**Kick-off: six-axis arc welding robot, two-metre class**

Our customers are cell builders who supply makers of farm machines and truck frames. They want a floor-standing welding arm that reaches across a large fixture, so that one robot does the work of two. Plan for 2,000 a year. It's a middle-priced product: cost counts, but a stopped cell costs the user more.

What they need:
- Reach 2010 mm to the wrist centre; payload 10 kg, with 22, 22 and 9.8 N m allowed about the last three axes.
- Repeatability 0.1 mm.
- At least 170 deg/s on the three main axes, 350 on the next two and 500 at the torch; a full turn about the base.
- The front half metre of the arm passes through openings 230 mm wide. The torch cable mustn't snag on fixtures.
- Torch face: pilot 62, bore 50, eight M4 on a 56 circle, one 4 mm dowel.
- A bought four-roll wire feeder travels on the arm. Welding current is 350 A at 60 % duty, shielding gas 3 bar.
- Mass up to 320 kg, for the cell builders' hoists. Four M16 anchors on a 335 mm square.
- Our existing cabinet holds all amplifiers: 200 V three-phase, 2 kW average.
- The arm knows its position after a power cut, and after any routine service.
- ISO 10218-1 applies. Hard stops on the three main axes must stop the arm at full speed with rated load.
- Three shifts among spatter and grinding dust. Moving cables should last four years.

We machine castings and bar, and buy castings and drives. We have no gear grinder, and our boring head ends at 100 mm diameter. Large castings don't fit the tumbler, so keep hand deburring low.

---

**What two metres asks of the shoulder**

I start with the reach. The shoulder stands 150 mm in front of the turning axis, the lower arm is 760 long, and the upper arm runs 1082 forward at an offset of 200. Stretched out, that is 150 + 760 + √(200² + 1082²) = 2010 mm.

The worst steady load comes with both arms about level. The payload's centre then lies 22 / 98 = 0.22 m beyond the wrist. I budget 60 kg for the lower arm, 28 for the elbow, 16 for the upper arm and 3 for the wrist head. The shoulder must hold 9.81 × (60×0.3 + 28×0.84 + 16×1.46 + 3×1.84 + 10×2.06) ≈ 890 N m. The same sum at the elbow gives about 290 N m. With the upper arm tipped down some 17°, the 200 offset adds its own lever, and both rise by about 15 N m.

A parallel linkage could bring the elbow motor down to the turret. It weighs 4.5 kg, so this would save 4.5 × 9.81 × 0.76 = 34 N m. That doesn't pay for a rod and its bearings, which would also limit how far the arm folds. The motor stays on the elbow.

The lower arm is hollow ductile iron. Aluminium would be lighter, but much less stiff, and most of this arm's weight lies near the shoulder. From the elbow forward each kilogram has a long lever, so those castings are aluminium.

**Three main drives**

- Shoulder: a 1.3 kW motor on the axis, through a 145:1 cycloidal reducer. 8.34 × 145 × 0.8 = 967 N m, which I rate at 960. The reducer is good for 1225.
- Elbow: 2.86 × 141 × 0.8 = 323 N m, rated 320, with a reducer of 412. At 210 deg/s its motor turns at 4,940 rpm of the 5,000 it may, so there is no more speed to be had here.
- Turn: no weight to hold, only inertia. An 850 W motor at 124:1 gives 530 N m steadily and 1400 at peak.

The reducers contain their own main bearings, so these joints need no others. With the arm over a corner of the foot, the shoulder's peak of 2700 N m loads one anchor with 2700 / (√2 × 0.335) = 5.7 kN. Even doubled for the arm's thrust at the shoulder's height, that is little for an M16 of grade 8.8, with its proof load of 91 kN. The blow on a hard stop isn't in this sum, and must be worked out with the new stops.

**A full turn with cables in the middle**

A motor on the turning axis would be simplest, but it would fill the place where the cables should rise. I put it to one side. A pinion of 26 teeth turns a gear of 88 on the input of a hollow reducer, and a standing tube with a 54 bore passes through the centre.

Twisting the cables half a turn each way inside a 150 mm tube would wear them out. Instead a steel mast, which turns with the turret, carries them down to an acetal reel under the deck. From there the welding hose and the main harness run to the rear port in two flat coils, which wind and unwind.

The pinion's lip seal must let the 56 mm teeth through, so it runs on a 60 mm hub at 12.8 m/s. The hub is therefore hardened and ground, and the seal is FKM.

**A 50 mm way through the wrist**

The torch face has a 50 bore, so I keep 50 clear all the way from the feeder. The feeder sits above the elbow hub with its rolls on the roll axis, which is what the 200 offset makes room for. On the turret it would need a long torch cable with bends in it.

The wrist motors could stand behind the elbow and drive through nested tubes, but each tube round the cable makes the arm thicker. I lay both across the forearm, 76 mm apart, above the cable. Belts run forward in the two cheeks, and the forearm is 199 wide over its covers.

- Roll: the motor stands beside the barrel, with a 50:1 strain wave unit and gears of 50 and 80 teeth. 0.64 × 80 × 0.7 = 36 N m, which I rate at 35, against 22 plus about 5 for the arm's own offset weight. The overhung arm puts about 180 N m on two bearings 86 mm apart, so the front one carries some 2.4 kN of its 13.9.
- Bend: belt and 80:1 strain wave unit, 34 N m against 22 and the head's own small moment.
- Twist: a hollow precision reducer round a 50 bore would make the head larger. I use a 24:80 belt, a bought ground bevel pair, and a 14-tooth pinion on a 76-tooth ring gear. That is 27:1, and 0.64 × 27 × 0.8 = 13.8 N m, which I rate at 13.5, against 9.8.

We can't grind gear teeth, so the spur gears stay as hobbed and hardened. The roll pinion and the twist's ring gear are split, and springs press their halves against opposite flanks. Seven springs of 95 N on a 28 mm radius, times 80/50, hold 30 N m of roll; four on 30.75 mm hold 11.7 N m of twist. Up to these torques, only the bevel play remains in the gears of these two axes: 0.03 / 15 / 5.43 rad, or 1.3 minutes of arc.

**Shaping the pieces for our machines**

Base, turret, lower arm, elbow, tube and forearm need cores, so they are sand cast. Wrist head, roll plate, connector box and elbow cover open cleanly and repeat 2,000 times a year, which pays for gravity dies. The thin side covers are pressure die cast. Flat metal pieces are laser-cut.

Seats over 100 mm are beyond the boring head. I have them milled round and allow up to 0.04 mm on diameter. On shoulder and elbow, a small bore is cut with the reducer's seat, and the motor pilot on the other side is centred on it.

**Supply, assembly and service**

Welding current runs in four 16 mm² leads. 350 A at 60 % equals 271 A without end, or 68 A each. Gas has its own PTFE hose. Power and encoder lines enter through two lever-locked connectors.

The turret goes onto the base with its reducer, then come tube, mast and motors. Lower arm, elbow, upper arm and head follow, each built aside. Harnesses are laid before the covers close. The liner goes in after the wrist leads, which twist in the 9.5 mm gap between it and a standing guard tube. Both battery sockets reach a hatch, so the new cell goes on before the old one comes off.

**Against the memo**

- Reach: met, 2010 mm. Wrist moments: met on rated torque, as summed above. Payload: not yet shown. Shoulder and elbow have under a tenth in hand when stretched, about 905 of 960 and 305 of 320 N m on budgeted masses, so the castings must be weighed, and lightened if they exceed the budget.
- Speeds: met by motor speed and ratio: 197, 190, 210, 410, 410 and 610 deg/s. The main motors then turn at 4,940 rpm at most of their 5,000, the wrist's at 410 / 6 × 80 = 5,470 of 6,000.
- Full turn: met; the stop acts about 3 degrees past each end.
- Width: met with the forearm's cheeks upright, 199 mm. Missed when it is rolled by some 40°: its corners then take up about 247 mm, so narrow openings must be entered unrolled. Can the cell builders accept that, or must the forearm become slimmer? Torch cable: inside the arm from the roll barrel to the fork. There it lies between the cheeks but is open above and below, so snagging is to be tested. Torch face: met, with pilot 62, bore 50, eight M4 and a 4 mm dowel on a 56 circle. Anchors: met, four M16 on a 335 square.
- Feeder on the arm: met. Current: sized as above; heating in the hose to be tested. Gas at 3 bar: to be tested for leaks.
- Mass: met by estimate, about 280 of 320 kg; the first arm must go on the scales.
- Repeatability: to be tested. The bevel play alone gives 0.04 mm at 100 mm from the twist axis, and the play of the turn gears 0.08 / 88 / 36.75 × 2010 = 0.05 mm at full reach. The lost motion of the three cycloidal reducers comes on top, and must be worked out from their maker's data.
- Cabinet voltage: met. 2 kW average: to be tested, as the motors' ratings add up to 3.2 kW.
- Position kept: met through power cuts and cell changes, while the backup cell is good. Missed when a wrist belt is changed or an encoder plug parted: that axis must then be set anew with its gauge pin or key. Each motor needs an encoder that counts its turns without a cell; that our amplifiers can read it, and that it fits the forearm as it is, must be checked. Before a belt comes off, the pin or key must hold the axis at zero, so that the new belt meets the same teeth. This is to be tried on the bend, where one tooth is only 2π × 38 / 20 / 80 = 0.15 mm at the pin.
- Hard stops: missed on two axes; to be tested on the elbow, and missed there too if the drive still pushes. Its polyurethane blocks are sized for an overrun, by estimate 243 J in 15 mm. The drive's peak of 1000 N m would add 1000 × 15 / 114 = 132 J at the rear block, 114 mm from the axis. The turn's rod has no buffer, and the shoulder's sleeve only holds the drive's peak, 2700 / 0.2154 = 12.5 kN. All three need more work before ISO 10218-1 can be claimed. The turn needs a buffer, the shoulder a larger one and the elbow broader blocks, sized for the energy of arm and motor at full speed with rated load and the drive still pushing. The first two take room past each end of the range, and the turn's rod and reducer must bear their force.
- Four years of cable life: missed as it stands, and my main doubt; wider bends must then be tested. Near one end of the turn the coils bend more tightly than is usual for such cables, and so does the sleeve over the shoulder. The reel's formers and the sleeve's bow must grow to the cables' least radius for constant bending. The anchors leave the drum little room to widen, so the coils must become thin upright bands, one lead above the other, in a taller base; that they still allow a full turn must be checked.
- Spatter and dust: joints have lip seals and covers; to be tested.
- Hand deburring: not yet shown to be low. The large castings and the turret's cover still need it; as many edges as possible must be chamfered on the machine, and the hand time left over worked out.
- Cost: not costed, so open; castings, drives and machining must be priced before release.

The model that follows still has the old stops, encoders and cable bends. All three hold up its release, the stops first. It also waits for the cell builders' answer on the rolled forearm, and for the costing.

design.py (build123d, millimetres) builds the pieces and their assembly, and ends with product, the parts list, where each made piece names the folder of its shop programs. Its other words: bodies: what moves as one, the first standing still; joins: how the copies of a body hold; joints: a tree, each at 0 in the pose drawn; stops: copies that meet at the end of a range; couples: gears, screws, belts and cables; followers: pushed along until they touch; order: each copy with the way it comes from, and how far; show: about six seconds of the product at work; stands: false if it is held, hung or bolted down; mounted: what a wall, door or bench holds; pushed: stays until it is moved on; part_of: the larger machine; yearly: how many are made in a year; spec: the ratings, loads, sizes and flows of such a product; drives: what moves each axis; tools: tool points with their payload; harnesses: wires and cables with their ends, holds and runs, cut to length. Part 1 of 6:

FILE: design.py
"""Six-axis arc welding robot with a hollow wrist: reach 2010, payload 10 kg.

Each casting is drawn in the frame of its link: x forward, y to the robot's left, z up.
Round pieces are drawn about z.
"""
import math
from functools import cache
from typing import NamedTuple

from build123d import *


# ---------------------------------------------------------------- kinds of feature
# A feature looks along "way"; "level" is its place on that axis, and (u, v) are the other two coordinates in x, y, z order.
# An outline is a list of corners (u, v, radius).
WAYS = {"+X": (1, 0, 0), "-X": (-1, 0, 0), "+Y": (0, 1, 0), "-Y": (0, -1, 0), "+Z": (0, 0, 1), "-Z": (0, 0, -1)}


class Seat(NamedTuple):
    """A round machined floor at level, cleared to height above it. cored: the hole that is there before; lead: chamfer at the mouth."""
    name: str
    way: str
    level: float
    d: float
    height: float
    at: list = [(0, 0)]
    cored: float = 0
    lead: float = 0


class Flat(NamedTuple):
    """A machined floor at level within an outline, cleared to height above it."""
    name: str
    way: str
    level: float
    outline: list
    height: float


class Holes(NamedTuple):
    """Drilled holes from level down. tap: depth of thread, equal to depth if it goes through; sink: diameter of a countersink; over: metal that may stand above level."""
    name: str
    way: str
    level: float
    d: float
    depth: float
    at: list = [(0, 0)]
    tap: float = 0
    pitch: float = 0
    ream: bool = False
    sink: float = 0
    over: float = 0


class Turned(NamedTuple):
    """Steps (diameter, length) from z = 0 upward, and the chamfer of their edges. noses: by how much a cone narrows the lower and the upper end, where it goes into a lip seal."""
    outside: list
    inside: list = []
    edge: float = 0.5
    noses: tuple = (0, 0)


class Teeth(NamedTuple):
    module: float
    count: int
    start: float
    end: float
    shift: float = 0


class Scissor(NamedTuple):
    """The sprung half of a gear. It turns on a pilot and lies on the face at level, which looks along way; its springs lie round circle.
    screws: the angles of its shoulder screws; lock: diameter and place of the hole for the fitter's pin, which holds it wound up until it is in mesh."""
    teeth: Teeth
    way: str
    level: float
    pilot: float
    circle: float
    springs: int
    screws: tuple
    lock: tuple


class Coil(NamedTuple):
    wire: float
    outer: float
    active_coils: int
    free_length: float
    fitted_length: float


class Servo(NamedTuple):
    flange: float
    plate: float
    pilot: float
    spigot: float
    bolt_circle: float
    hole: float
    shaft: float
    shaft_length: float
    key: float
    end_thread: float
    stator: float
    brake: float
    encoder: float
    sockets: tuple = ()  # sealed and round: diameters for power and encoder, and their height


class Cycloid(NamedTuple):
    flange: float
    flange_length: float
    bolt_circle: float
    bolts: int
    hole: float
    body: float
    body_end: float
    spigot: float
    spigot_length: float
    carrier: float
    carrier_face: float
    output_circle: float
    output_bolts: int
    output_thread: float
    bore: float


class Belt(NamedTuple):
    pitch: float
    teeth: int
    driver: int
    driven: int
    back: float
    land: float
    groove: float
    depth: float
    width: float
    level: float
    form: str


class Bent(NamedTuple):
    """A strip of sheet: the corners (x, z) of its middle line, its width along y, thickness and inner bend radius."""
    line: list
    width: float
    thickness: float
    radius: float


def polar(radius, degrees, centre=(0, 0)):
    return centre[0] + radius * math.cos(math.radians(degrees)), centre[1] + radius * math.sin(math.radians(degrees))


def turned(at, degrees, centre=(0, 0)):
    return polar(at[1], degrees + 90, polar(at[0], degrees, centre))


def bolt_circle(d, count, start=0, centre=(0, 0)):
    return [polar(d / 2, start + 360 * k / count, centre) for k in range(count)]


def grid(across, high, centre=(0, 0)):
    return [(centre[0] + i * across / 2, centre[1] + j * high / 2) for i, j in ((-1, -1), (1, -1), (1, 1), (-1, 1))]


def oblong(u0, u1, v0, v1, radius):
    return [(u0, v0, radius), (u1, v0, radius), (u1, v1, radius), (u0, v1, radius)]


def square(side, radius, centre=(0, 0)):
    return [(u, v, radius) for u, v in grid(side, side, centre)]


def around(circles):
    """The outline of a band laid anticlockwise round circles (u, v, radius); a negative radius is a hollow."""
    normals = []
    for (u0, v0, r0), (u1, v1, r1) in zip(circles, circles[1:] + circles[:1]):
        normals.append(math.degrees(math.atan2(v1 - v0, u1 - u0) - math.acos((r0 - r1) / math.hypot(u1 - u0, v1 - v0))))
    corners = []
    for k, (u, v, r) in enumerate(circles):
        sweep = (normals[k] - normals[k - 1]) % (360 if r > 0 else -360)
        parts = math.ceil(abs(sweep) / 120)
        step = sweep / parts
        corners += [(*polar(r / math.cos(math.radians(step / 2)), normals[k - 1] + step * (i + 0.5), (u, v)), abs(r)) for i in range(parts)]
    return corners


def belt_centres(belt):
    """Distance between the pulleys of a taut belt."""
    free = belt.pitch * (belt.teeth - (belt.driver + belt.driven) / 2)
    step = belt.pitch * (belt.driven - belt.driver) / math.pi
    return (free + math.sqrt(free ** 2 - 2 * step ** 2)) / 4


def gear_centres(a, b):
    return a.module * (a.count + b.count) / 2


def meshing(a, b, direction):
    """How far gear b is turned to mesh with gear a, from which it lies in that direction."""
    return direction + 180 + 180 / b.count + direction * a.count / b.count


def tip(teeth):
    return teeth.module * (teeth.count + 2 + 2 * teeth.shift)


def slot(centre, angle, length, width):
    """The outline of a round-ended slot that lies at angle."""
    return [(*polar(v, angle + 90, polar(u, angle, centre)), width / 2) for u, v in grid(length, width)]


def buffer_screws(size):
    return [side * size[0] / 4 for side in (-1, 1)]


def spring_slots(half):
    """The middle of each slot, and the angle at which it lies."""
    return [(at, 90 + 360 * k / half.springs) for k, at in enumerate(bolt_circle(half.circle, half.springs))]


def spring_pins(half, end, sense=1):
    """The gear's pins (end -1) or the half's (end 1), wound up."""
    return [polar(sense * (end * (SCISSOR_SPRING.fitted_length + SPRING_PIN[0]) - WIND_UP) / 2, angle, at) for at, angle in spring_slots(half)]


def scissor_screws(half):
    return [polar(half.circle / 2 + 1, angle) for angle in half.screws]


def scissor_blank(half):
    return Turned([(tip(half.teeth), SCISSOR_WIDTH)], [(half.pilot, SCISSOR_WIDTH)], 0.3)


def scissor_teeth(half):
    return half.teeth._replace(start=0, end=SCISSOR_WIDTH)


def scissor_cuts(half):
    """The half floats under the heads of shoulder screws, in holes that let it turn by a quarter of a millimetre."""
    head, _, shoulder, length = SHOULDER_SCREW
    floor, (lock, (u, v)) = length - 0.1, half.lock
    return [Seat("screw seats", "+Z", floor, head + 1, SCISSOR_WIDTH - floor, scissor_screws(half)), Holes("screw holes", "+Z", floor, shoulder + 0.5, 3, scissor_screws(half)),
            Holes("spring pins", "+Z", SCISSOR_WIDTH, SPRING_PIN[0], SCISSOR_WIDTH + 1.5, spring_pins(half, 1), ream=True),
            Holes("lock pin", "+Z", SCISSOR_WIDTH, lock, SCISSOR_WIDTH + 1.5, [(u, v * sum(WAYS[half.way]))], ream=True)]


def spring_cuts(half):
    """In the gear that carries the half: each slot takes its spring at the free length, between a pin of the gear and a pin of the half."""
    sense = sum(WAYS[half.way])
    length = SCISSOR_SPRING.fitted_length + WIND_UP + 2 * SPRING_PIN[0] + 1
    return [*[Flat("spring slot", half.way, half.level - sense * SPRING_SLOT, slot(at, angle, length, SPRING_SLOT), SPRING_SLOT) for at, angle in spring_slots(half)],
            Holes("spring pins", half.way, half.level - sense * SPRING_SLOT, SPRING_PIN[0], SPRING_PIN_DEPTH + 1, spring_pins(half, -1, sense), ream=True),
            Holes("scissor screws", half.way, half.level, 2.5, 6.5, scissor_screws(half), tap=5)]


# ---------------------------------------------------------------- axes
SHOULDER = (150, 505)  # forward of the turret's axis, above the floor
LOWER_ARM = 760
ELBOW_OFFSET = 200
UPPER_ARM = 1082
FLANGE_DISTANCE = 100
POSE = {"turn": 20, "shoulder": -34.5, "elbow": -15, "roll": 0, "bend": -90, "twist": 0}
RANGE = {"turn": (-180, 180), "shoulder": (-105, 155), "elbow": (-86, 160), "roll": (-150, 150), "bend": (-135, 90), "twist": (-210, 210)}

# ---------------------------------------------------------------- shop sizes
DRAFT = math.tan(math.radians(1.5))
SHUT_OFF = 5  # degrees
IRON_STOCK = 3
ALLOY_STOCK = 2
FIT = 0.04  # play of a pilot, taken off the shaft
SLOT_PLAY = 0.02  # the second dowel of a pair stands in a slot that points at the first
BEARING_GRIP = 0.01  # of a bearing ring that nothing clamps: k5 journals, N7 seats
NIP = 0.2  # gap that the screws draw on, so that they clamp a crossed roller bearing at its least width
MILLED_OVER = 0.04  # a seat that is too large for the boring head is roughed, then milled round in one finish pass at full depth
BACKLASH, BEVEL_BACKLASH = 0.04, 0.015  # taken off the teeth of each hobbed gear, and of each ground bevel gear; the spur teeth stay as hobbed and hardened, for want of a gear grinder
DRILL_POINT = 140
NOSE_ANGLE = 25  # of the cone that leads a shaft into a lip seal
PITCH = {2.5: 0.45, 3: 0.5, 4: 0.7, 5: 0.8, 6: 1, 8: 1.25, 10: 1.5, 12: 1.75, 16: 2}
CLEAR = {3: 3.4, 4: 4.5, 5: 5.5, 6: 6.6, 8: 9, 10: 11, 12: 13.5, 16: 18}
CAP_HEAD = {3: (5.5, 2.5), 4: (7, 3), 5: (8.5, 4), 6: (10, 5), 8: (13, 6), 10: (16, 8), 12: (18, 10), 16: (24, 14)}  # ISO 4762: head, key
BUTTON_HEAD = {3: (5.7, 1.65, 2), 4: (7.6, 2.2, 2.5), 5: (9.5, 2.75, 3), 6: (10.5, 3.3, 4), 8: (14, 4.4, 5)}  # ISO 7380: head, height, key
PLUG_D, PLUG_PITCH, PLUG_LENGTH = 10, 1, 8  # DIN 906 M10x1
SHOULDER_SCREW = (5.5, 1.5, 3.5, 2.5)  # DIN 923 M2.5: head, its height, shoulder, its length
KEY_HEIGHT, KEYWAY_DEPTH = {3: 1.2, 4: 1.5, 5: 2, 6: 2.5}, {3: 1.4, 4: 1.8, 5: 2.3, 6: 2.8}  # above the shaft, by the key's width, DIN 6885
# The last gears of roll and twist are split. Each spring presses with 95 N, so that the halves bear on opposite flanks up to 30 N m of roll and 11.7 of twist
SCISSOR_WIDTH, SCISSOR_SPRING, SPRING_SLOT = 4.5, Coil(wire=1.2, outer=6, active_coils=5, free_length=13, fitted_length=10.5), 6.2
SPRING_PIN, SPRING_PIN_DEPTH = (3, 0, 10), 4.5
WIND_UP = SCISSOR_SPRING.free_length - SCISSOR_SPRING.fitted_length + 0.5  # a half is laid on with its pins clear of the free springs, then turned by this much and pinned
ELBOW_BUFFER, BUFFER_FOOT, BUFFER_STROKE = (40, 15, 32), 5, 15  # length, width, thickness; what is left under the screws' heads; stroke
# A polyurethane sleeve on a steel bush, bolted to the lower arm, meets the edge of the turret's upright at each end of the shoulder's range, and holds the drive's peak torque there
SHOULDER_BUFFER, SHOULDER_STOP_R, SHOULDER_STOP_Y = (60, 36, 42), 215.4, 4  # outside, bore, length; its place along the arm and across it
BUFFER_BUSH_LENGTH = SHOULDER_BUFFER[2] + 4
BUFFER_BUSH = Turned([SHOULDER_BUFFER[1:], (44, 4)], [(CLEAR[16], BUFFER_BUSH_LENGTH)], 0.5)
OVERRUN = 0.5  # degrees past the range at which a block is met
ZERO_PIN, WRIST_ZERO_PIN, ZERO_KEY = 6, 4, 4  # with an axis at zero, a gauge pin or key passes across its joint

# ---------------------------------------------------------------- bought drive units
TURN_MOTOR = Servo(flange=130, plate=12, pilot=110, spigot=5, bolt_circle=145, hole=9, shaft=22, shaft_length=58, key=6, end_thread=6, stator=104, brake=40, encoder=44, sockets=(23, 16, 16))
SHOULDER_MOTOR = TURN_MOTOR._replace(stator=122)
ELBOW_MOTOR = Servo(flange=90, plate=10, pilot=80, spigot=5, bolt_circle=100, hole=6.6, shaft=14, shaft_length=37, key=5, end_thread=4, stator=92, brake=34, encoder=38, sockets=(23, 16, 16))
WRIST_MOTOR = Servo(flange=60, plate=6, pilot=50, spigot=3, bolt_circle=70, hole=4.5, shaft=11, shaft_length=30, key=4, end_thread=4, stator=52, brake=32, encoder=20)
ROLL_MOTOR = WRIST_MOTOR._replace(sockets=(14, 12, 6))  # it stands in the open
TURN_REDUCER = Cycloid(flange=250, flange_length=22, bolt_circle=233, bolts=14, hole=11, body=210, body_end=49, spigot=199, spigot_length=16,
                       carrier=180, carrier_face=57, output_circle=142, output_bolts=9, output_thread=12, bore=71)
SHOULDER_REDUCER = Cycloid(flange=221, flange_length=24, bolt_circle=204, bolts=16, hole=11, body=186, body_end=44, spigot=186, spigot_length=18,
                           carrier=176, carrier_face=52, output_circle=150, output_bolts=15, output_thread=10, bore=38)
ELBOW_REDUCER = Cycloid(flange=159, flange_length=20, bolt_circle=145, bolts=16, hole=6.6, body=133, body_end=32, spigot=133, spigot_length=23,
                        carrier=126, carrier_face=42, output_circle=106, output_bolts=9, output_thread=8, bore=28)
CYCLOID_PINS = 40
TURN_REDUCTION = 36.75
SHOULDER_SUN, SHOULDER_CRANK_TEETH = Teeth(1, 15, 34, 44), 54
ELBOW_SUN, ELBOW_CRANK_TEETH = Teeth(0.75, 14, 22, 30), 49
O_RING_CORD, O_RING_DEPTH, O_RING_WIDTH = 2, 1.6, 2.8
WAVE_FLANGE, WAVE_FLANGE_LENGTH, WAVE_CIRCLE, WAVE_BOLTS = 84, 4, 76, 12
WAVE_BODY, WAVE_BODY_LENGTH = 68, 29
WAVE_OUTPUT, WAVE_FACE, WAVE_OUTPUT_CIRCLE, WAVE_HUB = 50, 32, 32, 20
WAVE_OUTPUT_SCREWS = [at for k, at in enumerate(bolt_circle(WAVE_OUTPUT_CIRCLE, 10)) if k % 5]
WAVE_DOWELS, WAVE_DOWEL = bolt_circle(WAVE_OUTPUT_CIRCLE, 2), (5, 0, 12)
ROLL_REDUCTION, BEND_REDUCTION = 50, 80
WRIST_SHAFT, WRIST_KEY, END_WASHER = 10, 3, (15, 4.3, 1.2)  # under the driven pulleys and the bevel wheel; an M4 screw draws each hub against its shoulder
WRIST_SOCKET = (6, 11, 4)  # motors inside the forearm: mouth, half the spacing, height behind the encoder
CLIP_BAND, CLIP_LINING, CLIP_TAIL, CLIP_REACH = 12, 2, 1.6, 8
MAIN_BUNDLE, MOTOR_BUNDLE, ARM_BUNDLE, WRIST_BUNDLE, HOSE_D = 15, 11, 11, 8, 20

# bearings and lip seals: bore, outside, width
CENTRE_BEARING = (80, 100, 10)
ROLL_BEARING = (100, 116, 8)
ROLL_TAIL_BEARING = (105, 130, 13)
FLANGE_BEARING = (70, 86, 8)
HEAD_BEARING = (40, 52, 7)
SHAFT_BEARING = (WRIST_SHAFT, 22, 6)
PINION_BEARING = (15, 28, 7)
NEEDLE_BEARING = (12, 18, 12)
TUBE_SEAL = (60, 80, 8)
TURN_SEAL = (60, 80, 8)  # the pinion's teeth pass through it
MOTOR_SEAL = (35, 62, 7)
ELBOW_SEAL = (25, 40, 7)
ROLL_FRONT_SEAL = (105, 120, 7)
ROLL_REAR_SEAL = (85, 100, 9)
FLANGE_SEAL = (75, 85, 5)
BORE_SEAL = (55, 63, 5)
INPUT_SEAL = (13, 19, 3)
HEAD_CAP = (42, 7)

# ---------------------------------------------------------------- base
FOOT, FOOT_HEIGHT, FOOT_CORNER, ANCHOR_SQUARE, ANCHOR_SEAT = 375, 22, 20, 335, 20
FOOT_RELIEF, FOOT_GAP = 4, 206  # the foot stands on four corner pads: their height, and the gap between two
DRUM_R, DRUM_HEIGHT, DRUM_WALL = 202, 169, 19
DECK_UNDER, DECK_TOP, PEDESTAL = 68, 86, 90
PORT_X, BOX_HALF, BOX_BOTTOM, BOX_TOP = -215, 135, 6, 142
PORT_SIDE, PORT_LEVELS = [(PORT_X - 10, 72, 0), (-172, 72, 25), (-132, 104, 0)], (9, 66)  # the port flares into the drum, so that the coils meet no edge
# A rod rocks in a slot of the base. The turret's lug tips it over from either side, so that the turret makes one full turn and no more
STOP_ROD_D, STOP_ROD_TAIL, STOP_PIVOT, STOP_LEAN, STOP_PIN = 20, 12, (-176, 118), 27, (10, 0, 55)
STOP_ROD = Turned([(STOP_ROD_D, 82)], edge=1)
STOP_ROD_CUTS = [Holes("pivot", "+X", STOP_ROD_D / 2, STOP_PIN[0] + 0.2, STOP_ROD_D + 1, [(0, STOP_ROD_TAIL)])]
STOP_SLOT_FLOOR = STOP_PIVOT[1] - STOP_ROD_TAIL - 5
STOP_SLOT_LENGTH = 2 * (DRUM_HEIGHT - STOP_PIVOT[1]) * math.tan(math.radians(STOP_LEAN)) + STOP_ROD_D / math.cos(math.radians(STOP_LEAN))
TURN_ZERO = polar(219, 148)
RATING_PLATE, RATING_PLATE_AT, RATING_PLATE_THICKNESS = oblong(-25, 25, -32, 32, 3), (-181, 64), 1
BASE_DRAINS = bolt_circle(316, 6, 24)
BASE_COVER_SIDE, BASE_COVER_CORNER, BASE_COVER_THICKNESS, BASE_COVER_SEAT = 354, 110, 2, 6
BASE_COVER, BASE_COVER_SCREWS = square(BASE_COVER_SIDE, BASE_COVER_CORNER), bolt_circle(384, 4, 45)  # the main harness's coil glides on it
BOX_SCREWS = grid(210, 84, (0, 76))
CABLE_TUBE_SCREWS = bolt_circle(80, 4, 45)
# Grease of axis 1 comes down through the reducer's discs and crank bearings into a sump, and leaves by a drilling in the deck
GREASE_SUMP, GREASE_DRAIN, GREASE_OUTLET = (122, 3), (-11.5, 55), (199, 80)  # diameter and depth; x and y; y and z
OUTLET_PLUG = (12, 1.5, 10)  # DIN 906: thread, pitch, length
BASE_CUTS = [
    Flat("sole", "-Z", 0, oblong(-255, 245, -245, 245, 45), IRON_STOCK + 1),
    *[Flat("foot relief", "-Z", FOOT_RELIEF, oblong(-x / 2, x / 2, -y / 2, y / 2, 30), FOOT_RELIEF) for x, y in ((FOOT_GAP, 480), (520, FOOT_GAP))],
    Seat("bolt face", "-Z", DECK_UNDER, 190, IRON_STOCK + 1, cored=48),
    Seat("O-ring seat", "-Z", DECK_UNDER + O_RING_WIDTH, TUBE_SEAL[0] + 2 * O_RING_DEPTH, O_RING_WIDTH, cored=48, lead=0.5),
    Holes("reducer bolts", "-Z", DECK_UNDER, CLEAR[12], 28, bolt_circle(TURN_REDUCER.output_circle, TURN_REDUCER.output_bolts)),
    Holes("tube screws", "-Z", DECK_UNDER, 5, 15, CABLE_TUBE_SCREWS, tap=12),
    Holes("foot dowels", "-Z", FOOT_RELIEF, 12, 18, [(0, -192), (0, 192)], ream=True),
    Flat("cover recess", "-Z", BASE_COVER_SEAT, square(BASE_COVER_SIDE + 4, BASE_COVER_CORNER + 2), BASE_COVER_SEAT),
    Holes("cover screws", "-Z", BASE_COVER_SEAT, 5, 15, BASE_COVER_SCREWS, tap=12),
    Seat("pedestal", "+Z", PEDESTAL + 4, 230, IRON_STOCK + 1, cored=170),
    Seat("carrier seat", "+Z", PEDESTAL, TURN_REDUCER.carrier + MILLED_OVER, 4, cored=48, lead=0.5),
    Seat("grease sump", "+Z", PEDESTAL - GREASE_SUMP[1], *GREASE_SUMP, cored=48),
    Seat("tube bore", "+Z", DECK_UNDER + 1, TUBE_SEAL[0], PEDESTAL - GREASE_SUMP[1] - DECK_UNDER - 1, cored=48),
    Holes("grease drain", "+Z", PEDESTAL - GREASE_SUMP[1], 8, 8, [GREASE_DRAIN]),
    Holes("grease outlet", "+Y", GREASE_OUTLET[0], OUTLET_PLUG[0], GREASE_OUTLET[0] - GREASE_DRAIN[1], [(GREASE_DRAIN[0], GREASE_OUTLET[1])], tap=14, pitch=OUTLET_PLUG[1], over=1),
    Holes("drains", "+Z", DECK_TOP, 8, 17, BASE_DRAINS),
    Flat("stop slot", "+Z", STOP_SLOT_FLOOR, slot((STOP_PIVOT[0], 0), 90, STOP_SLOT_LENGTH, STOP_ROD_D + 1), DRUM_HEIGHT - STOP_SLOT_FLOOR),
    Holes("zero pin", "+Z", BOX_TOP, ZERO_PIN, 13, [TURN_ZERO], ream=True),
    Seat("anchor seats", "+Z", ANCHOR_SEAT, 34, 6, grid(ANCHOR_SQUARE, ANCHOR_SQUARE)),
    Holes("anchor holes", "+Z", ANCHOR_SEAT, CLEAR[16], ANCHOR_SEAT + 1, grid(ANCHOR_SQUARE, ANCHOR_SQUARE)),
    Flat("port face", "-X", PORT_X, oblong(-180, 180, -45, 190, 45), IRON_STOCK + 6),
    Holes("box screws", "-X", PORT_X, 8, 20, BOX_SCREWS, tap=16),
    Holes("stop pivot", "-X", PORT_X, STOP_PIN[0], STOP_PIN[2] + 2, [(0, STOP_PIVOT[1])], ream=True),
]
CABLE_TUBE_LEVEL, CABLE_TUBE_LENGTH, CABLE_TUBE_BORE = DECK_UNDER - 4, 150, 54
CABLE_TUBE = Turned([(92, 4), (TUBE_SEAL[0] - FIT, CABLE_TUBE_LENGTH - 4)], [(CABLE_TUBE_BORE, CABLE_TUBE_LENGTH)], noses=(0, 4))
CABLE_TUBE_CUTS = [Holes("screw holes", "-Z", 0, CLEAR[5], 5, CABLE_TUBE_SCREWS)]

BOX_REAR, BOX_WALL, BOX_FRONT_WALL = -331, 6, 9
TOWER_HALF, TOWER_TOP, TOWER_FRONT = 42, 212, -243
PLATE_SCREWS = [(y, z) for y in (-127, -55, 55, 127) for z in (14, 134)]
BATTERY_SCREWS = [(-34, 178), (34, 178)]
BOX_CUTS = [
    Flat("rear face", "-X", BOX_REAR, oblong(-175, 175, -35, 250, 40), ALLOY_STOCK + 1),
    Seat("screw seats", "-X", PORT_X - 8, 18, 3, BOX_SCREWS),
    Holes("plate screws", "-X", BOX_REAR, 5, 15, PLATE_SCREWS + BATTERY_SCREWS, tap=12),
    Flat("front face", "+X", PORT_X, oblong(-175, 175, -35, 180, 40), ALLOY_STOCK + 1),
    Holes("box screws", "+X", PORT_X, CLEAR[8], 10, BOX_SCREWS),
]
PLATE_THICKNESS = 5
PLATE_FACE = BOX_REAR - PLATE_THICKNESS
BOX_OUTLINE = oblong(-BOX_HALF, BOX_HALF, BOX_BOTTOM, BOX_TOP, 8)
CONNECTOR_PLATE = [*BOX_OUTLINE[:3], (TOWER_HALF, BOX_TOP, 1), (TOWER_HALF, TOWER_TOP, 8), (-TOWER_HALF, TOWER_TOP, 8), (-TOWER_HALF, BOX_TOP, 1), BOX_OUTLINE[3]]
POWER_SOCKET, ENCODER_SOCKET = (42, 74), (97, 74)
SOCKET_CUTOUT, SOCKET_CORNER, SOCKET_SCREW_PITCH = (35, 60), 2, (32, 83)  # size 10 B bulkhead housing
SOCKET_SCREWS = grid(*SOCKET_SCREW_PITCH, POWER_SOCKET) + grid(*SOCKET_SCREW_PITCH, ENCODER_SOCKET)
WELD_INLET, FEEDER_INLET, GAS_INLET = (-12, 50, 24), (-12, 110, 16), (-12, 82, 10)  # y, z, fine thread
EARTH_POINTS = [(-102, 22), (-102, 35)]  # for the power socket's earth, and for the wire that bonds the links
BOARD_CENTRE, BOARD_SIZE, BOARD_THICKNESS, BOARD_HOLE_PITCH, STANDOFF_LENGTH = (-76, 84), (76, 80), 1.6, (66, 70), 12
STANDOFF_HOLE, INLET_PITCH = 4.2, 1
SITE_EARTH = (-74, 28)  # for the arm's own 5.5 mm2 earth lead
BOARD_SCREWS = grid(*BOARD_HOLE_PITCH, BOARD_CENTRE)
LEAD_CLIP, LEAD_BUNDLE = (4, 136), 3  # holds the two battery extensions under the hatch
# Both harnesses are clipped to a bracket on the plate. They are wired to it on the bench, and their slack under the deck lets it be drawn out of the box
CLIP_SHELF, CLIP_BRACKET_THICKNESS = 35, 3
CLIP_BRACKET = Bent([(BOX_REAR + 1.5, 14), (BOX_REAR + 1.5, CLIP_SHELF - 1.5), (-229, CLIP_SHELF - 1.5)], 84, CLIP_BRACKET_THICKNESS, 3)
CLIP_BRACKET_SCREWS, BASE_HOSE_CLIP = [(-30, 20), (30, 20)], (-235, -8)
# The main harness's clip sits on a tongue that is bent down, and aims it under the reel's rim
TONGUE_ROOT, TONGUE_KNEE, TONGUE_SLOPE, TONGUE_SLIT = -282, (-266, CLIP_SHELF - 1.5), 14, 4
TONGUE = Bent([(TONGUE_ROOT, TONGUE_KNEE[1]), TONGUE_KNEE, polar(38, -TONGUE_SLOPE, TONGUE_KNEE)], 34, CLIP_BRACKET_THICKNESS, CLIP_BRACKET.radius)
TONGUE_Y = (CLIP_BRACKET.width - TONGUE.width) / 2
TONGUE_SCREW = Pos(TONGUE_KNEE[0], 19, TONGUE_KNEE[1]) * Rot(0, TONGUE_SLOPE, 0) * Pos(31, 0, CLIP_BRACKET_THICKNESS / 2)
BASE_CLIP_AIMS = (16, -20)  # each harness leaves along the tangent of its coil
CLIP_BRACKET_CUTS = [Holes("hose clip screw", "+Z", CLIP_SHELF, 4, CLIP_BRACKET_THICKNESS, [BASE_HOSE_CLIP], tap=CLIP_BRACKET_THICKNESS)]
TONGUE_CUTS = [Holes("main clip screw", "+Z", 0, 4, CLIP_BRACKET_THICKNESS, tap=CLIP_BRACKET_THICKNESS)]
CONNECTOR_PLATE_CUTS = [
    Holes("socket, bracket and clip screws", "+Z", PLATE_THICKNESS, 4, PLATE_THICKNESS, [*SOCKET_SCREWS, *CLIP_BRACKET_SCREWS, LEAD_CLIP], tap=PLATE_THICKNESS),
    Holes("earth screws", "+Z", PLATE_THICKNESS, 5, PLATE_THICKNESS, [*EARTH_POINTS, SITE_EARTH], tap=PLATE_THICKNESS),
    Holes("standoffs", "+Z", PLATE_THICKNESS, STANDOFF_HOLE, PLATE_THICKNESS + 3, BOARD_SCREWS, ream=True),
    *[Holes("inlet", "+Z", PLATE_THICKNESS, d, PLATE_THICKNESS, [(y, z)], tap=PLATE_THICKNESS, pitch=INLET_PITCH) for y, z, d in (WELD_INLET, FEEDER_INLET, GAS_INLET)],
]
BATTERY_PLATE = oblong(-TOWER_HALF, TOWER_HALF, BOX_TOP + 0.5, TOWER_TOP, 8)
GASKET_THICKNESS, GASKET_SQUEEZE = 1.5, 0.3
BATTERY_FACE = PLATE_FACE - GASKET_THICKNESS + GASKET_SQUEEZE
GASKET_WINDOW = oblong(-26, 26, BOX_TOP + 7, TOWER_TOP - 7, 4)
BATTERY, BATTERY_CLIP = (14.5, 50), (12, 177)
BATTERY_PLATE_CUTS = [Holes("clip screw", "+Z", PLATE_THICKNESS, 4, PLATE_THICKNESS, [BATTERY_CLIP], tap=PLATE_THICKNESS)]

# ---------------------------------------------------------------- turret
TURRET_SEAT = PEDESTAL + TURN_REDUCER.carrier_face
BRIM_R, BRIM_UNDER, BRIM_TOP = 236, 172, 197
LEDGE_R, LEDGE_TOP, LEDGE_SWEEP = 222, 207, 58  # it stiffens the brim over the stop lug
TUB, TUB_WALL, TUB_FLOOR, TUB_RIM = around([(0, 0, 202), (-108, 0, 120)]), 12, 208, 285
RIM_LINE = [(-260, 180, 0), (260, 180, 0), (260, 258, 0), (114, 271, 90), (48, 312, 36), (12, 312, 36), (-34, TUB_RIM + IRON_STOCK, 50), (-260, TUB_RIM + IRON_STOCK, 0)]
HOUSING_R = 145
WALL_NEAR, WALL_FAR, COWL_FAR = 16, 45, 102
REAR_STOP, REAR_SLOPE = polar(SHOULDER_STOP_R, 90 - RANGE["shoulder"][0] + OVERRUN, SHOULDER), 63  # the buffer lies on the slope here
SLOPE_ENDS = [(*turned((along, r - SHOULDER_BUFFER[0] / 2), REAR_SLOPE, REAR_STOP), -r) for along, r in ((62, 60), (-64, 40))]
UPRIGHT = around([(-96, 180, 10), (184, 180, 10), (316, 262, -120), (*SHOULDER, HOUSING_R), *SLOPE_ENDS, (-92, 338, 14)])
COWL_POCKET = around([(-150, 217, 10), (166, 217, 10), (316, 262, -140), (*SHOULDER, HOUSING_R - 20), (140, 653, -22), (140, 690, 10), (-150, 690, 10)])
LUG = oblong(130, 209, 610, 668, 4)
CENTRE_TEETH, TURN_PINION_TEETH = Teeth(2, 88, 0, 16), Teeth(2, 26, 0, 20)
TURN_MOTOR_ANGLE, TURN_MOTOR_SEAT = 90, 228
TURN_MOTOR_AT = polar(gear_centres(CENTRE_TEETH, TURN_PINION_TEETH), TURN_MOTOR_ANGLE)
CENTRE_GEAR_LEVEL, CENTRE_BEARING_LEVEL, TUBE_SEAL_LEVEL, TURN_PINION_LEVEL = 170, 190, 202, 168
TURN_CASE_SCREWS = [p for k, p in enumerate(bolt_circle(TURN_REDUCER.bolt_circle, TURN_REDUCER.bolts, TURN_MOTOR_ANGLE)) if k % 7]  # none under the pinion, nor opposite it
TURN_MOTOR_SCREWS = bolt_circle(TURN_MOTOR.bolt_circle, 4, 45, TURN_MOTOR_AT)
SHOULDER_SEAT, SHOULDER_MOTOR_SEAT = 14, 80
SHOULDER_CASE_SCREWS = bolt_circle(SHOULDER_REDUCER.bolt_circle, SHOULDER_REDUCER.bolts, 0, SHOULDER)
SHOULDER_MOTOR_SCREWS = bolt_circle(SHOULDER_MOTOR.bolt_circle, 4, 45, SHOULDER)
PILOT_DEPTH = 6
WIRE_WINDOW = (120, 240, 40)  # x, z, diameter
TURRET_CLIPS, TURRET_CLIP_SEAT = [(-111, -72), (-25, -160), (134, 70)], 225
DRAINS = [polar(165, a) for a in (-20, -70, -155, 155, 45)]
TURRET_PLUGS = [(70, -38)]  # the inlet, over the centre gear
TURRET_COVER = [(-60, -193, 4), (-60, -174, 6), (-16, -174, 10), (-16, -90, 20), (14, -60, 12), (14, -34, 12), (-92, -18, 60), (-140, -18, 14), (-140, 22, 14), (-112, 22, 6), (-112, 167, 4),
                (-152, 138, 120), (-196, 84, 60), (-226, 40, 80), (-226, -40, 80), (-196, -84, 60), (-124, -160, 170)]
TURRET_COVER_THICKNESS = 2
# Neither harness is twisted by axis 1. Both come down the tube on a mast that turns with the turret and keeps them apart, to a reel under the deck.
# From its two formers they run to the port in greased flat coils, which wind and unwind by one turn: the welding hose above, the main harness below
REEL_D, REEL_LEVEL, REEL_THICKNESS, FORMER_WALL = 338, 25, 4, 3
HOSE_FORMER, MAIN_FORMER = [(0, 5, 35), (-25, -33, 27)], [(5, 0, 35), (-33, -25, 27)]  # circles
FORMERS = [(HOSE_FORMER, REEL_THICKNESS, 25, oblong(1, 26, -60, -10, 0)), (MAIN_FORMER, 0, -17, oblong(-60, -10, 1, 26, 0))]  # circles, foot, crest, gap
REEL_WINDOW = slot((-22, 8), -10, 42, 22)
REEL_TIES = {"hose": (HOSE_FORMER[1], 37.5, 225), "main 1": (MAIN_FORMER[1], 35, 135), "main 2": (MAIN_FORMER[1], 35, 270)}  # centre, radius, angle
REEL_TIE_SLOTS = [slot(polar(radius + step, angle, centre), angle + 90, 7, 3) for (centre, radius, angle), steps in zip(REEL_TIES.values(), ((-6, 8), (-5, 6), (-14, 6))) for step in steps]
MAST_THICKNESS, MAST_WIDTH, MAST_SEAT, MAST_TOP = 4, 36, 215, 253
MAST = Bent([(0, MAST_TOP), (0, REEL_LEVEL + REEL_THICKNESS + MAST_THICKNESS / 2), (19, REEL_LEVEL + REEL_THICKNESS + MAST_THICKNESS / 2)], MAST_WIDTH, MAST_THICKNESS, 4)
# The mast goes in from below, and is screwed to the arm of a foot that stands beside the tube
MAST_ARM, MAST_FOOT_Y = (-6, 228, 256), -58  # y of its end, z of its edges
MAST_FOOT = Bent([(-MAST_THICKNESS, MAST_ARM[2]), (-MAST_THICKNESS, MAST_SEAT + MAST_THICKNESS / 2), (28, MAST_SEAT + MAST_THICKNESS / 2)], 40, MAST_THICKNESS, 4)
MAST_NOTCH, MAST_STEP = (-6, 48), 232  # y and z of the corner that is cut away for the hose at the foot, and its z at the top
MAST_FOOT_SCREWS, MAST_SCREWS = [(18, MAST_FOOT_Y + y) for y in (-11, 11)], [(-13, 235), (-13, 248)]
REEL_SCREWS, MAST_TIES = [(12.5, 12), (12.5, 0)], (56, 222)
MAST_CUTS = [Holes("reel screws", "-Z", REEL_LEVEL + REEL_THICKNESS, 5, MAST_THICKNESS, REEL_SCREWS, tap=MAST_THICKNESS),
             Holes("mast screws", "-X", -MAST_THICKNESS / 2, 5, MAST_THICKNESS, MAST_SCREWS, tap=MAST_THICKNESS)]
TURRET_COVER_SCREWS = [polar(194, 247), polar(194, 133), polar(112, 214, (-108, 0)), polar(112, 180, (-108, 0)), polar(112, 146, (-108, 0))]
HOSE_CLIP = polar(194, 226)
HOSE_RISER_CLIP = (-92, 305)
TURN_LUG = oblong(164, 200, -8.5, 8.5, 3)
SHOULDER_ZERO = (152, 75)  # radius, angle
TURN_SEAL_LEVEL = TURN_MOTOR_SEAT - PILOT_DEPTH - 1 - TURN_SEAL[2]
TURRET_CUTS = [
    Seat("reducer face", "-Z", TURRET_SEAT, 330, IRON_STOCK + 1, cored=186),
    Seat("reducer bore", "-Z", TURRET_SEAT + 18, TURN_REDUCER.spigot + MILLED_OVER, 18, cored=186, lead=1),
    Seat("bearing seat", "-Z", CENTRE_BEARING_LEVEL + CENTRE_BEARING[2], CENTRE_BEARING[1], 11, cored=64, lead=0.5),  # H7: the bearing slides in with the reducer
    Seat("seal seat", "-Z", TUBE_SEAL_LEVEL + TUBE_SEAL[2], TUBE_SEAL[1], 10, cored=64),
    Seat("bearing relief", "-Z", CENTRE_BEARING_LEVEL + CENTRE_BEARING[2] + 1, 94, 1, cored=TUBE_SEAL[1]),
    Holes("case screws", "-Z", TURRET_SEAT, 10, 26, TURN_CASE_SCREWS, tap=21),
    Holes("turn zero pin", "-Z", BRIM_UNDER, ZERO_PIN, 27, [TURN_ZERO], ream=True),
    Flat("turn motor face", "+Z", TURN_MOTOR_SEAT, square(132, 26, TURN_MOTOR_AT), IRON_STOCK + 1),
    Seat("turn motor pilot", "+Z", TURN_MOTOR_SEAT - PILOT_DEPTH, TURN_MOTOR.pilot, PILOT_DEPTH, [TURN_MOTOR_AT], cored=52, lead=0.5),
    Seat("pinion well", "+Z", TURRET_SEAT + 11, 59, TURN_MOTOR_SEAT - PILOT_DEPTH - TURRET_SEAT - 11, [TURN_MOTOR_AT]),
    Seat("turn seal seat", "+Z", TURN_SEAL_LEVEL, TURN_SEAL[1], TURN_SEAL[2] + 1, [TURN_MOTOR_AT], cored=59, lead=0.5),
    Seat("hub relief", "+Z", TURN_SEAL_LEVEL - 8, TURN_SEAL[0] + 6, 8, [TURN_MOTOR_AT], cored=59),
    Holes("turn motor screws", "+Z", TURN_MOTOR_SEAT, 8, 20, TURN_MOTOR_SCREWS, tap=16),
    Holes("clip screws", "+Z", TURRET_CLIP_SEAT, 5, 15, TURRET_CLIPS, tap=12),
    Flat("mast seat", "+Z", MAST_SEAT, oblong(-12, 42, MAST_FOOT_Y - 32, MAST_FOOT_Y + 22, 5.5), IRON_STOCK + 1),
    Holes("mast foot screws", "+Z", MAST_SEAT, 6, 11.5, MAST_FOOT_SCREWS, tap=9.5),  # blind: the centre bearing lies under them
    Flat("cover face", "+Z", TUB_RIM, [(-270, -240, 26), (-52, -240, 26), (-52, -60, 26), (-108, -40, 26), (-108, 220, 26), (-270, 220, 26)], IRON_STOCK + 3),
    Holes("cover screws", "+Z", TUB_RIM, 5, 15, TURRET_COVER_SCREWS + [HOSE_CLIP], tap=12),
    Holes("drains", "+Z", TUB_FLOOR, 8, 17, DRAINS),
    Holes("turn grease inlet", "+Z", TUB_FLOOR, PLUG_D, 20, TURRET_PLUGS, tap=11, pitch=PLUG_PITCH),
    Seat("shoulder face", "-Y", SHOULDER_SEAT, 260, IRON_STOCK + 1, [SHOULDER], cored=176),
    Seat("shoulder bore", "-Y", SHOULDER_SEAT + 20, SHOULDER_REDUCER.spigot + MILLED_OVER, 20, [SHOULDER], cored=92, lead=1),
    Seat("datum bore", "-Y", 70, 58, 14, [SHOULDER], cored=52),  # cut with the reducer's bore; the motor's pilot is centred on it
    Holes("shoulder case screws", "-Y", SHOULDER_SEAT, 10, 32, SHOULDER_CASE_SCREWS, tap=20),
    Holes("shoulder zero pin", "-Y", WALL_NEAR + 3, ZERO_PIN, 26, [polar(*SHOULDER_ZERO, SHOULDER)], ream=True),
    Seat("riser clip seat", "-Y", SHOULDER_SEAT, 32, IRON_STOCK + 1, [HOSE_RISER_CLIP]),
    Holes("riser clip screw", "-Y", SHOULDER_SEAT, 5, 15, [HOSE_RISER_CLIP], tap=12),
    Flat("shoulder motor face", "+Y", SHOULDER_MOTOR_SEAT, square(150, 26, SHOULDER), IRON_STOCK + 1),
    Seat("shoulder motor pilot", "+Y", SHOULDER_MOTOR_SEAT - PILOT_DEPTH, SHOULDER_MOTOR.pilot, PILOT_DEPTH, [SHOULDER], cored=50, lead=0.5),
    Seat("shoulder seal seat", "+Y", SHOULDER_MOTOR_SEAT - PILOT_DEPTH - 9, MOTOR_SEAL[1], 9, [SHOULDER], cored=50, lead=0.5),
    Holes("shoulder motor screws", "+Y", SHOULDER_MOTOR_SEAT, 8, 20, SHOULDER_MOTOR_SCREWS, tap=16),
    Holes("shoulder grease port", "+Y", WALL_FAR, PLUG_D, 18, [polar(82, 90, SHOULDER)], tap=15, pitch=PLUG_PITCH),
]
CENTRE_GEAR = Turned([(tip(CENTRE_TEETH), 16), (86, 4), (CENTRE_BEARING[0] + BEARING_GRIP, 10)], [(112, 3), (66, 27)])
CENTRE_GEAR_SCREWS = bolt_circle(100, 6)
CENTRE_GEAR_CUTS = [Seat("screw seats", "+Z", 10, 10, 6, CENTRE_GEAR_SCREWS), Holes("screw holes", "+Z", 10, CLEAR[5], 8, CENTRE_GEAR_SCREWS)]
TURN_PINION = Turned([(tip(TURN_PINION_TEETH), 40), (TURN_SEAL[0], 14)], [(TURN_MOTOR.shaft, 54)], 1)
TURN_PINION_NECK = (42, TURN_PINION_TEETH.end, 40)  # for the hob to run out: diameter, from, to
TURN_PINION_WASHER = (28, CLEAR[6], 3)

# ---------------------------------------------------------------- lower arm
LOW_HUB_R, TOP_HUB_R, ARM_EDGE, ARM_CROWN = 135, 84, 17, 4.5
ARM_FRONT = [(92, 122), (68, 178), (47, 246), (36, 320), (34, 410), (39, 524), (49, 615), (64, 682)]  # x, z
ARM_REAR = [(-80, 700), (-83, 640), (-94, 575), (-100, 510), (-99, 420), (-97, 330), (-97, 230), (-99, 150), (-108, 96)]
ARM_LEAVES = (28, -18, 185, 156)  # angles at which the front and rear edges leave the hubs
ARM_OUTER = [(-62, -150), (-62, -90), (-62, -30), (-63, 25), (-72, 85), (-104, 150), (-158, 215), (-187, 270), (-192, 330), (-192, 390), (-192, 450),
             (-188, 510), (-162, 575), (-128, 640), (-114, 700), (-112, 760), (-112, 810), (-112, 860)]  # y, z
ARM_INNER = [(14, -150), (14, -80), (14, -10), (14, 60), (10, 120), (-14, 175), (-56, 235), (-91, 315), (-102, 400), (-98, 500), (-81, 595), (-66, 665),
             (-64, 730), (-64, 795), (-64, 860)]
ARM_ROOM = [(128, -84, 68, -79, -42), (155, -85, 62, -95, -43), (190, -87, 53, -124, -48), (230, -87, 42, -158, -68), (275, -87, 32, -178, -89), (330, -87, 26, -182, -105),
            (400, -89, 25, -182, -112), (470, -89, 26, -181, -112), (500, -83, 21, -178, -114), (530, -66, 8, -166, -122)]  # z, x0, x1, y0, y1
TUNNEL_X, TUNNEL_HALF = -32, 40
TUNNEL_MOUTHS = [[(125, -190, -100), (200, -186, -104), (290, -180, -112)], [(490, -180, -117), (545, -184, -114), (600, -188, -109), (670, -195, -121)]]  # z, y0, y1
TUNNEL_WINDOWS = [(156, 264, -140), (512, 648, -146)]  # z0, z1, y
# The mouths are troughs, so that the arm is nowhere an open channel: a web closes the box under the lower one, and the upper one is sunk in solid metal
ARM_WEB, ARM_CORE_HOLE = [(-200, 120, 0), (-88, 120, 0), (-100, 258, 6), (-200, 285, 0)], (30, (TUNNEL_X + 3, 172))  # y, z; diameter and place
HAND_HOLES, HAND_HOLE_D = [(-26, 325), (-26, 455)], 62
ARM_CLIPS, ARM_CLIP_SEAT = [(-12, 325), (-12, 455)], -160
HOSE_CLAMPS, CLAMP_SEAT, CLAMP_SCREW_PITCH = [(-26, 276), (-39, 494)], -192, 50
CLAMP_SCREWS = [(x + side * CLAMP_SCREW_PITCH / 2, z) for x, z in HOSE_CLAMPS for side in (-1, 1)]
HOSE_CLAMP = Bent([(-33, 0.75), (-13, 0.75), (-9.5, HOSE_D + 0.25), (9.5, HOSE_D + 0.25), (13, 0.75), (33, 0.75)], 26, 1.5, 2)  # lower than the hose, which it squeezes
# The welding hose rides on the grey sleeve across the shoulder. A two-loop tie closes round both, and through a saddle on the lower arm.
SLEEVE_D, TIE_BAND, TIE_AT, TIE_LEAN = 49, (4.8, 1.3), (-10, 139), -10  # the band's width and thickness; x and z of the sleeve's middle
TIE_SEAT, TIE_MOUNT = -112, (18, 16, 9)
SLEEVE_Y, TIE_MOUNT_FLOOR = TIE_SEAT - TIE_MOUNT[2] - SLEEVE_D / 2, SLEEVE_D / 2 + TIE_MOUNT[2] - 3
TIED_HOSE = (0, -(SLEEVE_D + HOSE_D) / 2 - TIE_BAND[1])
LOW_HUB_SEAT, LOW_HUB_RIM = SHOULDER_SEAT - SHOULDER_REDUCER.carrier_face, 7
ELBOW_SEAT, ELBOW_MOTOR_SEAT = -30, 48
TOP_HUB_SEAT = ELBOW_SEAT - ELBOW_REDUCER.carrier_face
LOW_HUB_SCREWS, LOW_SCREW_SEAT = bolt_circle(SHOULDER_REDUCER.output_circle, SHOULDER_REDUCER.output_bolts), -51
TOP_HUB_SCREWS, TOP_SCREW_SEAT = bolt_circle(ELBOW_REDUCER.output_circle, ELBOW_REDUCER.output_bolts, 0, (0, LOWER_ARM)), -102
ARM_PLUGS = [(-60, (48, -14)), (-111, (0, LOWER_ARM))]
BUFFER_BOSS = (50, 56, -60)  # diameters of its face and its root; level of the root
ELBOW_STOP_R, ELBOW_LUG_FACE = 125, -63
ELBOW_STOP_Y = ELBOW_LUG_FACE + ELBOW_BUFFER[1] / 2
TOP_LUG = [(x, LOWER_ARM + z, r) for x, z, r in ((16, -145, 2), (16, -104, 2), (-38, -104, 90), (-69.5, -76, 2), (-82.5, -113, 8), (-40, -145, 60))]  # its ends lie flat on the elbow's buffers
ARM_EARTH = (-46, 325)  # its boss is masked from the paint
ELBOW_ZERO = (90, -105)  # radius, angle

ARM_ZERO_PINS = [("+Y", -5, 16, polar(*SHOULDER_ZERO)), ("-Y", -115, 54, polar(*ELBOW_ZERO, (0, LOWER_ARM)))]  # way, seat, depth, place
LOWER_ARM_CUTS = [
    Seat("shoulder pad", "+Y", LOW_HUB_SEAT + 4, 200, IRON_STOCK + 1, cored=166),
    Seat("shoulder seat", "+Y", LOW_HUB_SEAT, SHOULDER_REDUCER.carrier + MILLED_OVER, 4, cored=110, lead=0.5),
    Seat("elbow pad", "+Y", TOP_HUB_SEAT + 4, 150, 5, [(0, LOWER_ARM)], cored=70),
    Seat("elbow seat", "+Y", TOP_HUB_SEAT, ELBOW_REDUCER.carrier + MILLED_OVER, 4, [(0, LOWER_ARM)], cored=70, lead=0.5),
    Holes("clip screws", "+Y", ARM_CLIP_SEAT, 5, 15, ARM_CLIPS, tap=12),
    Holes("earth screw", "+Y", ARM_CLIP_SEAT, 5, 15, [ARM_EARTH], tap=12),
    Flat("tie pad", "-Y", TIE_SEAT, oblong(TIE_AT[0] - 17, TIE_AT[0] + 17, TIE_AT[1] - 28, TIE_AT[1] + 15, 6), IRON_STOCK + 1),
    Holes("tie mount screw", "-Y", TIE_SEAT, 4, 11, [TIE_AT], tap=8.5),
    Flat("buffer boss", "+Y", SHOULDER_STOP_Y, square(76, 8, (0, SHOULDER_STOP_R)), IRON_STOCK + 1),
    Holes("buffer screw", "+Y", SHOULDER_STOP_Y, 16, 33, [(0, SHOULDER_STOP_R)], tap=27),
    *[cut for way, y, depth, at in ARM_ZERO_PINS for cut in (Seat("zero pin seat", way, y, 14, 10, [at]), Holes("zero pin", way, y, ZERO_PIN, depth, [at], ream=True))],
    Seat("shoulder screw seats", "-Y", LOW_SCREW_SEAT, 18, 22, LOW_HUB_SCREWS),
    Seat("elbow screw seats", "-Y", TOP_SCREW_SEAT, 15, 13, TOP_HUB_SCREWS),
    Holes("shoulder screws", "-Y", LOW_SCREW_SEAT, CLEAR[10], 18, LOW_HUB_SCREWS),
    Holes("elbow screws", "-Y", TOP_SCREW_SEAT, CLEAR[8], 40, TOP_HUB_SCREWS),
    *[Flat("clamp pad", "-Y", CLAMP_SEAT, oblong(x - 48, x + 48, z - 24, z + 24, 8), IRON_STOCK + 2) for x, z in HOSE_CLAMPS],
    Holes("clamp screws", "-Y", CLAMP_SEAT, 6, 15, CLAMP_SCREWS, tap=15),
    *[Holes("grease port", "-Y", y, PLUG_D, 25, [at], tap=11, pitch=PLUG_PITCH, over=3) for y, at in ARM_PLUGS],
]

# ---------------------------------------------------------------- elbow
ROLL_AXIS = (0, ELBOW_OFFSET)
ELBOW_HUB_R, ELBOW_HUB_NEAR = 100, -56
STRUT, STRUT_HALF, STRUT_EDGE, STRUT_WALL = around([(22, -22, 81), (278, 164, 32), (200, 170, 32), (104, 150, -48), (0, 50, 32)]), 46, 26, 8
BARREL_R, BARREL_REAR, BARREL_FRONT = 74.5, 156, 314
STRUT_HAUNCH = [(120, 100, 0), (BARREL_REAR + 10, 112, 14), (BARREL_REAR + 10, 150, 0), (120, 150, 0)]  # carries the strut's upper wall round the foot of the barrel's milled rear face
ROLL_TEETH, ROLL_PINION_TEETH = Teeth(1.5, 80, 0, 20), Teeth(1.5, 50, 0, 15)
ROLL_MOTOR_ANGLE = 172
ROLL_MOTOR_AT = polar(gear_centres(ROLL_TEETH, ROLL_PINION_TEETH), ROLL_MOTOR_ANGLE, ROLL_AXIS)
ROLL_DRIVE_BORE, GEAR_ROOM, GEAR_ROOM_END = 88, 126, 213
ROLL_SPRINGS = 7
ROLL_LANDS = tuple(360 * (k + 0.5) / ROLL_SPRINGS for k in range(ROLL_SPRINGS))  # the angles between the springs
ROLL_SCISSOR = Scissor(ROLL_PINION_TEETH, "+Z", ROLL_PINION_TEETH.end, pilot=48, circle=56, springs=ROLL_SPRINGS, screws=ROLL_LANDS[::2], lock=(3, polar(30, ROLL_LANDS[5])))
ROLL_PHASE = meshing(ROLL_TEETH, ROLL_PINION_TEETH, ROLL_MOTOR_ANGLE)
ROLL_LOCK_PORT = turned(ROLL_SCISSOR.lock[1], ROLL_PHASE, ROLL_MOTOR_AT)  # the lock pin is drawn out here, into the lobe's pocket
LOBE, LOBE_FACE = [(BARREL_REAR - ALLOY_STOCK, 104, 22), (290, 136, 34), (290, 275, 46), (BARREL_REAR - ALLOY_STOCK, 275, 6)], -151
LOBE_POCKET = [(163, 114, 14), (283, 142, 27), (283, 267.5, 38), (221, 267.5, 6), (221, 160, 8), (163, 160, 6)]  # its walls are thinner than the barrel's, which feeds them
ELBOW_WIRE_HOLE = (158, 62, 32)  # x, z, diameter
ELBOW_COVER = [(150, 103, 26), (290, 136, 34), (290, 275, 46), (150, 275, 30)]
ELBOW_COVER_DEPTH, ELBOW_COVER_WALL, ELBOW_COVER_CROWN = 49, 4, 0.5
ELBOW_COVER_SCREWS = [(232, 129), (283.5, 205), (190, 268.5)]
SPOUT, SPOUT_ANGLE, SPOUT_Y = (141, 128), 39, -168
SPOUT_ROWS = [(0, 37, -199), (45, 35, -198), (90, 26, -186)]  # along it, half width, crest
LEAD_NOTCH = 240  # height of the notch for the wrist leads
ELBOW_COVER_SCREW_SEAT = LOBE_FACE - 11
ELBOW_COVER_CUTS = [
    Flat("joint face", "+Y", LOBE_FACE, oblong(80, 330, 60, 315, 40), ALLOY_STOCK + 1),
    Holes("screw holes", "+Y", LOBE_FACE, CLEAR[4], 12, ELBOW_COVER_SCREWS),
    Seat("screw seats", "-Y", ELBOW_COVER_SCREW_SEAT, 11, 24, ELBOW_COVER_SCREWS),
]
ELBOW_CLIP, ELBOW_EARTH = (180, 184), (165, 184)  # in the thick metal under the roll drive's grease room
FEEDER_PAD_TOP, FEEDER_PAD_EDGE, FEEDER_PAD_SCREWS = 112, -28, grid(46, 30, (-8, 20))
ELBOW_BUFFERS = [("-Z", 42, (ELBOW_STOP_R, ELBOW_STOP_Y), 0), ("-X", 72, (ELBOW_STOP_Y, 114), 90)]  # way, seat, place, turn
FRONT_LUG_FACE, REAR_LUG_FACE = (seat - 0.3 for _, seat, _, _ in ELBOW_BUFFERS)  # at the lug's root
ELBOW_LUG = [(86, FRONT_LUG_FACE, 4), (147, FRONT_LUG_FACE, 4), (147, 68, 14), (90, 130, 14), (REAR_LUG_FACE, 130, 4), (REAR_LUG_FACE, 62, 4)]
ELBOW_FOLDED = RANGE["elbow"][1] + OVERRUN + math.degrees(BUFFER_STROKE / ELBOW_BUFFERS[1][2][1])  # with the rear buffer at the end of its stroke
ENCODER_ROOM, ENCODER_RELIEF_RUN = 4, 110  # left round the roll motor's encoder there, and along its plug
ELBOW_CASE_SCREWS = bolt_circle(ELBOW_REDUCER.bolt_circle, ELBOW_REDUCER.bolts)
ELBOW_MOTOR_ANGLE = 45  # its plugs lie along the strut
ELBOW_MOTOR_SCREWS = bolt_circle(ELBOW_MOTOR.bolt_circle, 4, ELBOW_MOTOR_ANGLE + 45)
ROLL_BEARING_LEVEL, ROLL_TAIL_LEVEL = 304, 215
ROLL_RING_SCREWS = bolt_circle(136, 8, 22.5)
ROLL_PLATE = around([(*ROLL_AXIS, BARREL_R), (*ROLL_MOTOR_AT, 54)])
ROLL_PLATE_REAR, ROLL_PLATE_CIRCLE = 144, 137.5
ROLL_PLATE_SCREWS = [polar(ROLL_PLATE_CIRCLE / 2, a, ROLL_AXIS) for a in (-128, -68, -8, 52, 106)] + [polar(49, a, ROLL_MOTOR_AT) for a in (100, 172, 250)]
ROLL_PLATE_DOWELS = [polar(ROLL_PLATE_CIRCLE / 2, a, ROLL_AXIS) for a in (-96, 80)]
ELBOW_CUTS = [
    Seat("reducer face", "-Y", ELBOW_SEAT, 168, 27, cored=124),
    Seat("reducer bore", "-Y", ELBOW_SEAT + 25, ELBOW_REDUCER.spigot + MILLED_OVER, 25, cored=118, lead=1),
    Seat("datum bore", "-Y", 36, 36, 9, cored=30),  # cut with the reducer's bore; the motor's pilot is centred on it
    Holes("zero pin", "-Y", ELBOW_HUB_NEAR, ZERO_PIN, 13, [polar(*ELBOW_ZERO)], ream=True),
    Holes("case screws", "-Y", ELBOW_SEAT, 6, 21, ELBOW_CASE_SCREWS, tap=17),
    Flat("cover face", "-Y", LOBE_FACE, oblong(110, 330, 65, 315, 40), ALLOY_STOCK + 1),
    Holes("cover screws", "-Y", LOBE_FACE, 4, 14, ELBOW_COVER_SCREWS, tap=11),
    Holes("clip and earth screws", "-Y", LOBE_FACE, 5, 14, [ELBOW_CLIP, ELBOW_EARTH], tap=11.5),
    Seat("motor face", "+Y", ELBOW_MOTOR_SEAT, 150, ALLOY_STOCK + 1, cored=30),
    Seat("motor pilot", "+Y", ELBOW_MOTOR_SEAT - PILOT_DEPTH, ELBOW_MOTOR.pilot, PILOT_DEPTH, cored=30, lead=0.5),
    Seat("seal seat", "+Y", ELBOW_MOTOR_SEAT - PILOT_DEPTH - 9, ELBOW_SEAL[1], 9, cored=30, lead=0.5),
    Holes("motor screws", "+Y", ELBOW_MOTOR_SEAT, 6, 17, ELBOW_MOTOR_SCREWS, tap=14),
    Flat("feeder pad", "+Z", FEEDER_PAD_TOP, oblong(-80, 56, FEEDER_PAD_EDGE, 80, 0), 6),
    Holes("front buffer screws", *ELBOW_BUFFERS[0][:2], 4, 12, [(ELBOW_STOP_R + x, ELBOW_STOP_Y) for x in buffer_screws(ELBOW_BUFFER)], tap=9, over=0.5),
    Holes("rear buffer screws", *ELBOW_BUFFERS[1][:2], 4, 12, [(ELBOW_STOP_Y, ELBOW_BUFFERS[1][2][1] + z) for z in buffer_screws(ELBOW_BUFFER)], tap=9, over=0.5),
    Holes("feeder screws", "+Z", FEEDER_PAD_TOP, 8, 21, FEEDER_PAD_SCREWS, tap=17),
    Flat("rear face", "-X", BARREL_REAR, [(-185, 186, 26), (-10, 122, 26), (110, 122, 26), (110, 315, 26), (-185, 315, 26)], 24),
    Seat("tail bearing seat", "-X", ROLL_TAIL_LEVEL + 15, ROLL_TAIL_BEARING[1] + MILLED_OVER / 2, ROLL_TAIL_LEVEL + 15 - BARREL_REAR, [ROLL_AXIS], cored=GEAR_ROOM, lead=0.5),  # the ring floats along it
    Holes("plate screws", "-X", BARREL_REAR, 4, 15, ROLL_PLATE_SCREWS, tap=12),
    Holes("plate dowels", "-X", BARREL_REAR, 4, 10, ROLL_PLATE_DOWELS, ream=True),
    Holes("lock pin port", "-X", GEAR_ROOM_END, PLUG_D, PLUG_LENGTH + 1, [ROLL_LOCK_PORT], tap=PLUG_LENGTH + 1, pitch=PLUG_PITCH),
    Seat("front face", "+X", BARREL_FRONT, 180, ALLOY_STOCK + 1, [ROLL_AXIS], cored=100),
    Seat("bearing seat", "+X", ROLL_BEARING_LEVEL, ROLL_BEARING[1] + MILLED_OVER / 2, BARREL_FRONT - ROLL_BEARING_LEVEL, [ROLL_AXIS], cored=104, lead=0.5),
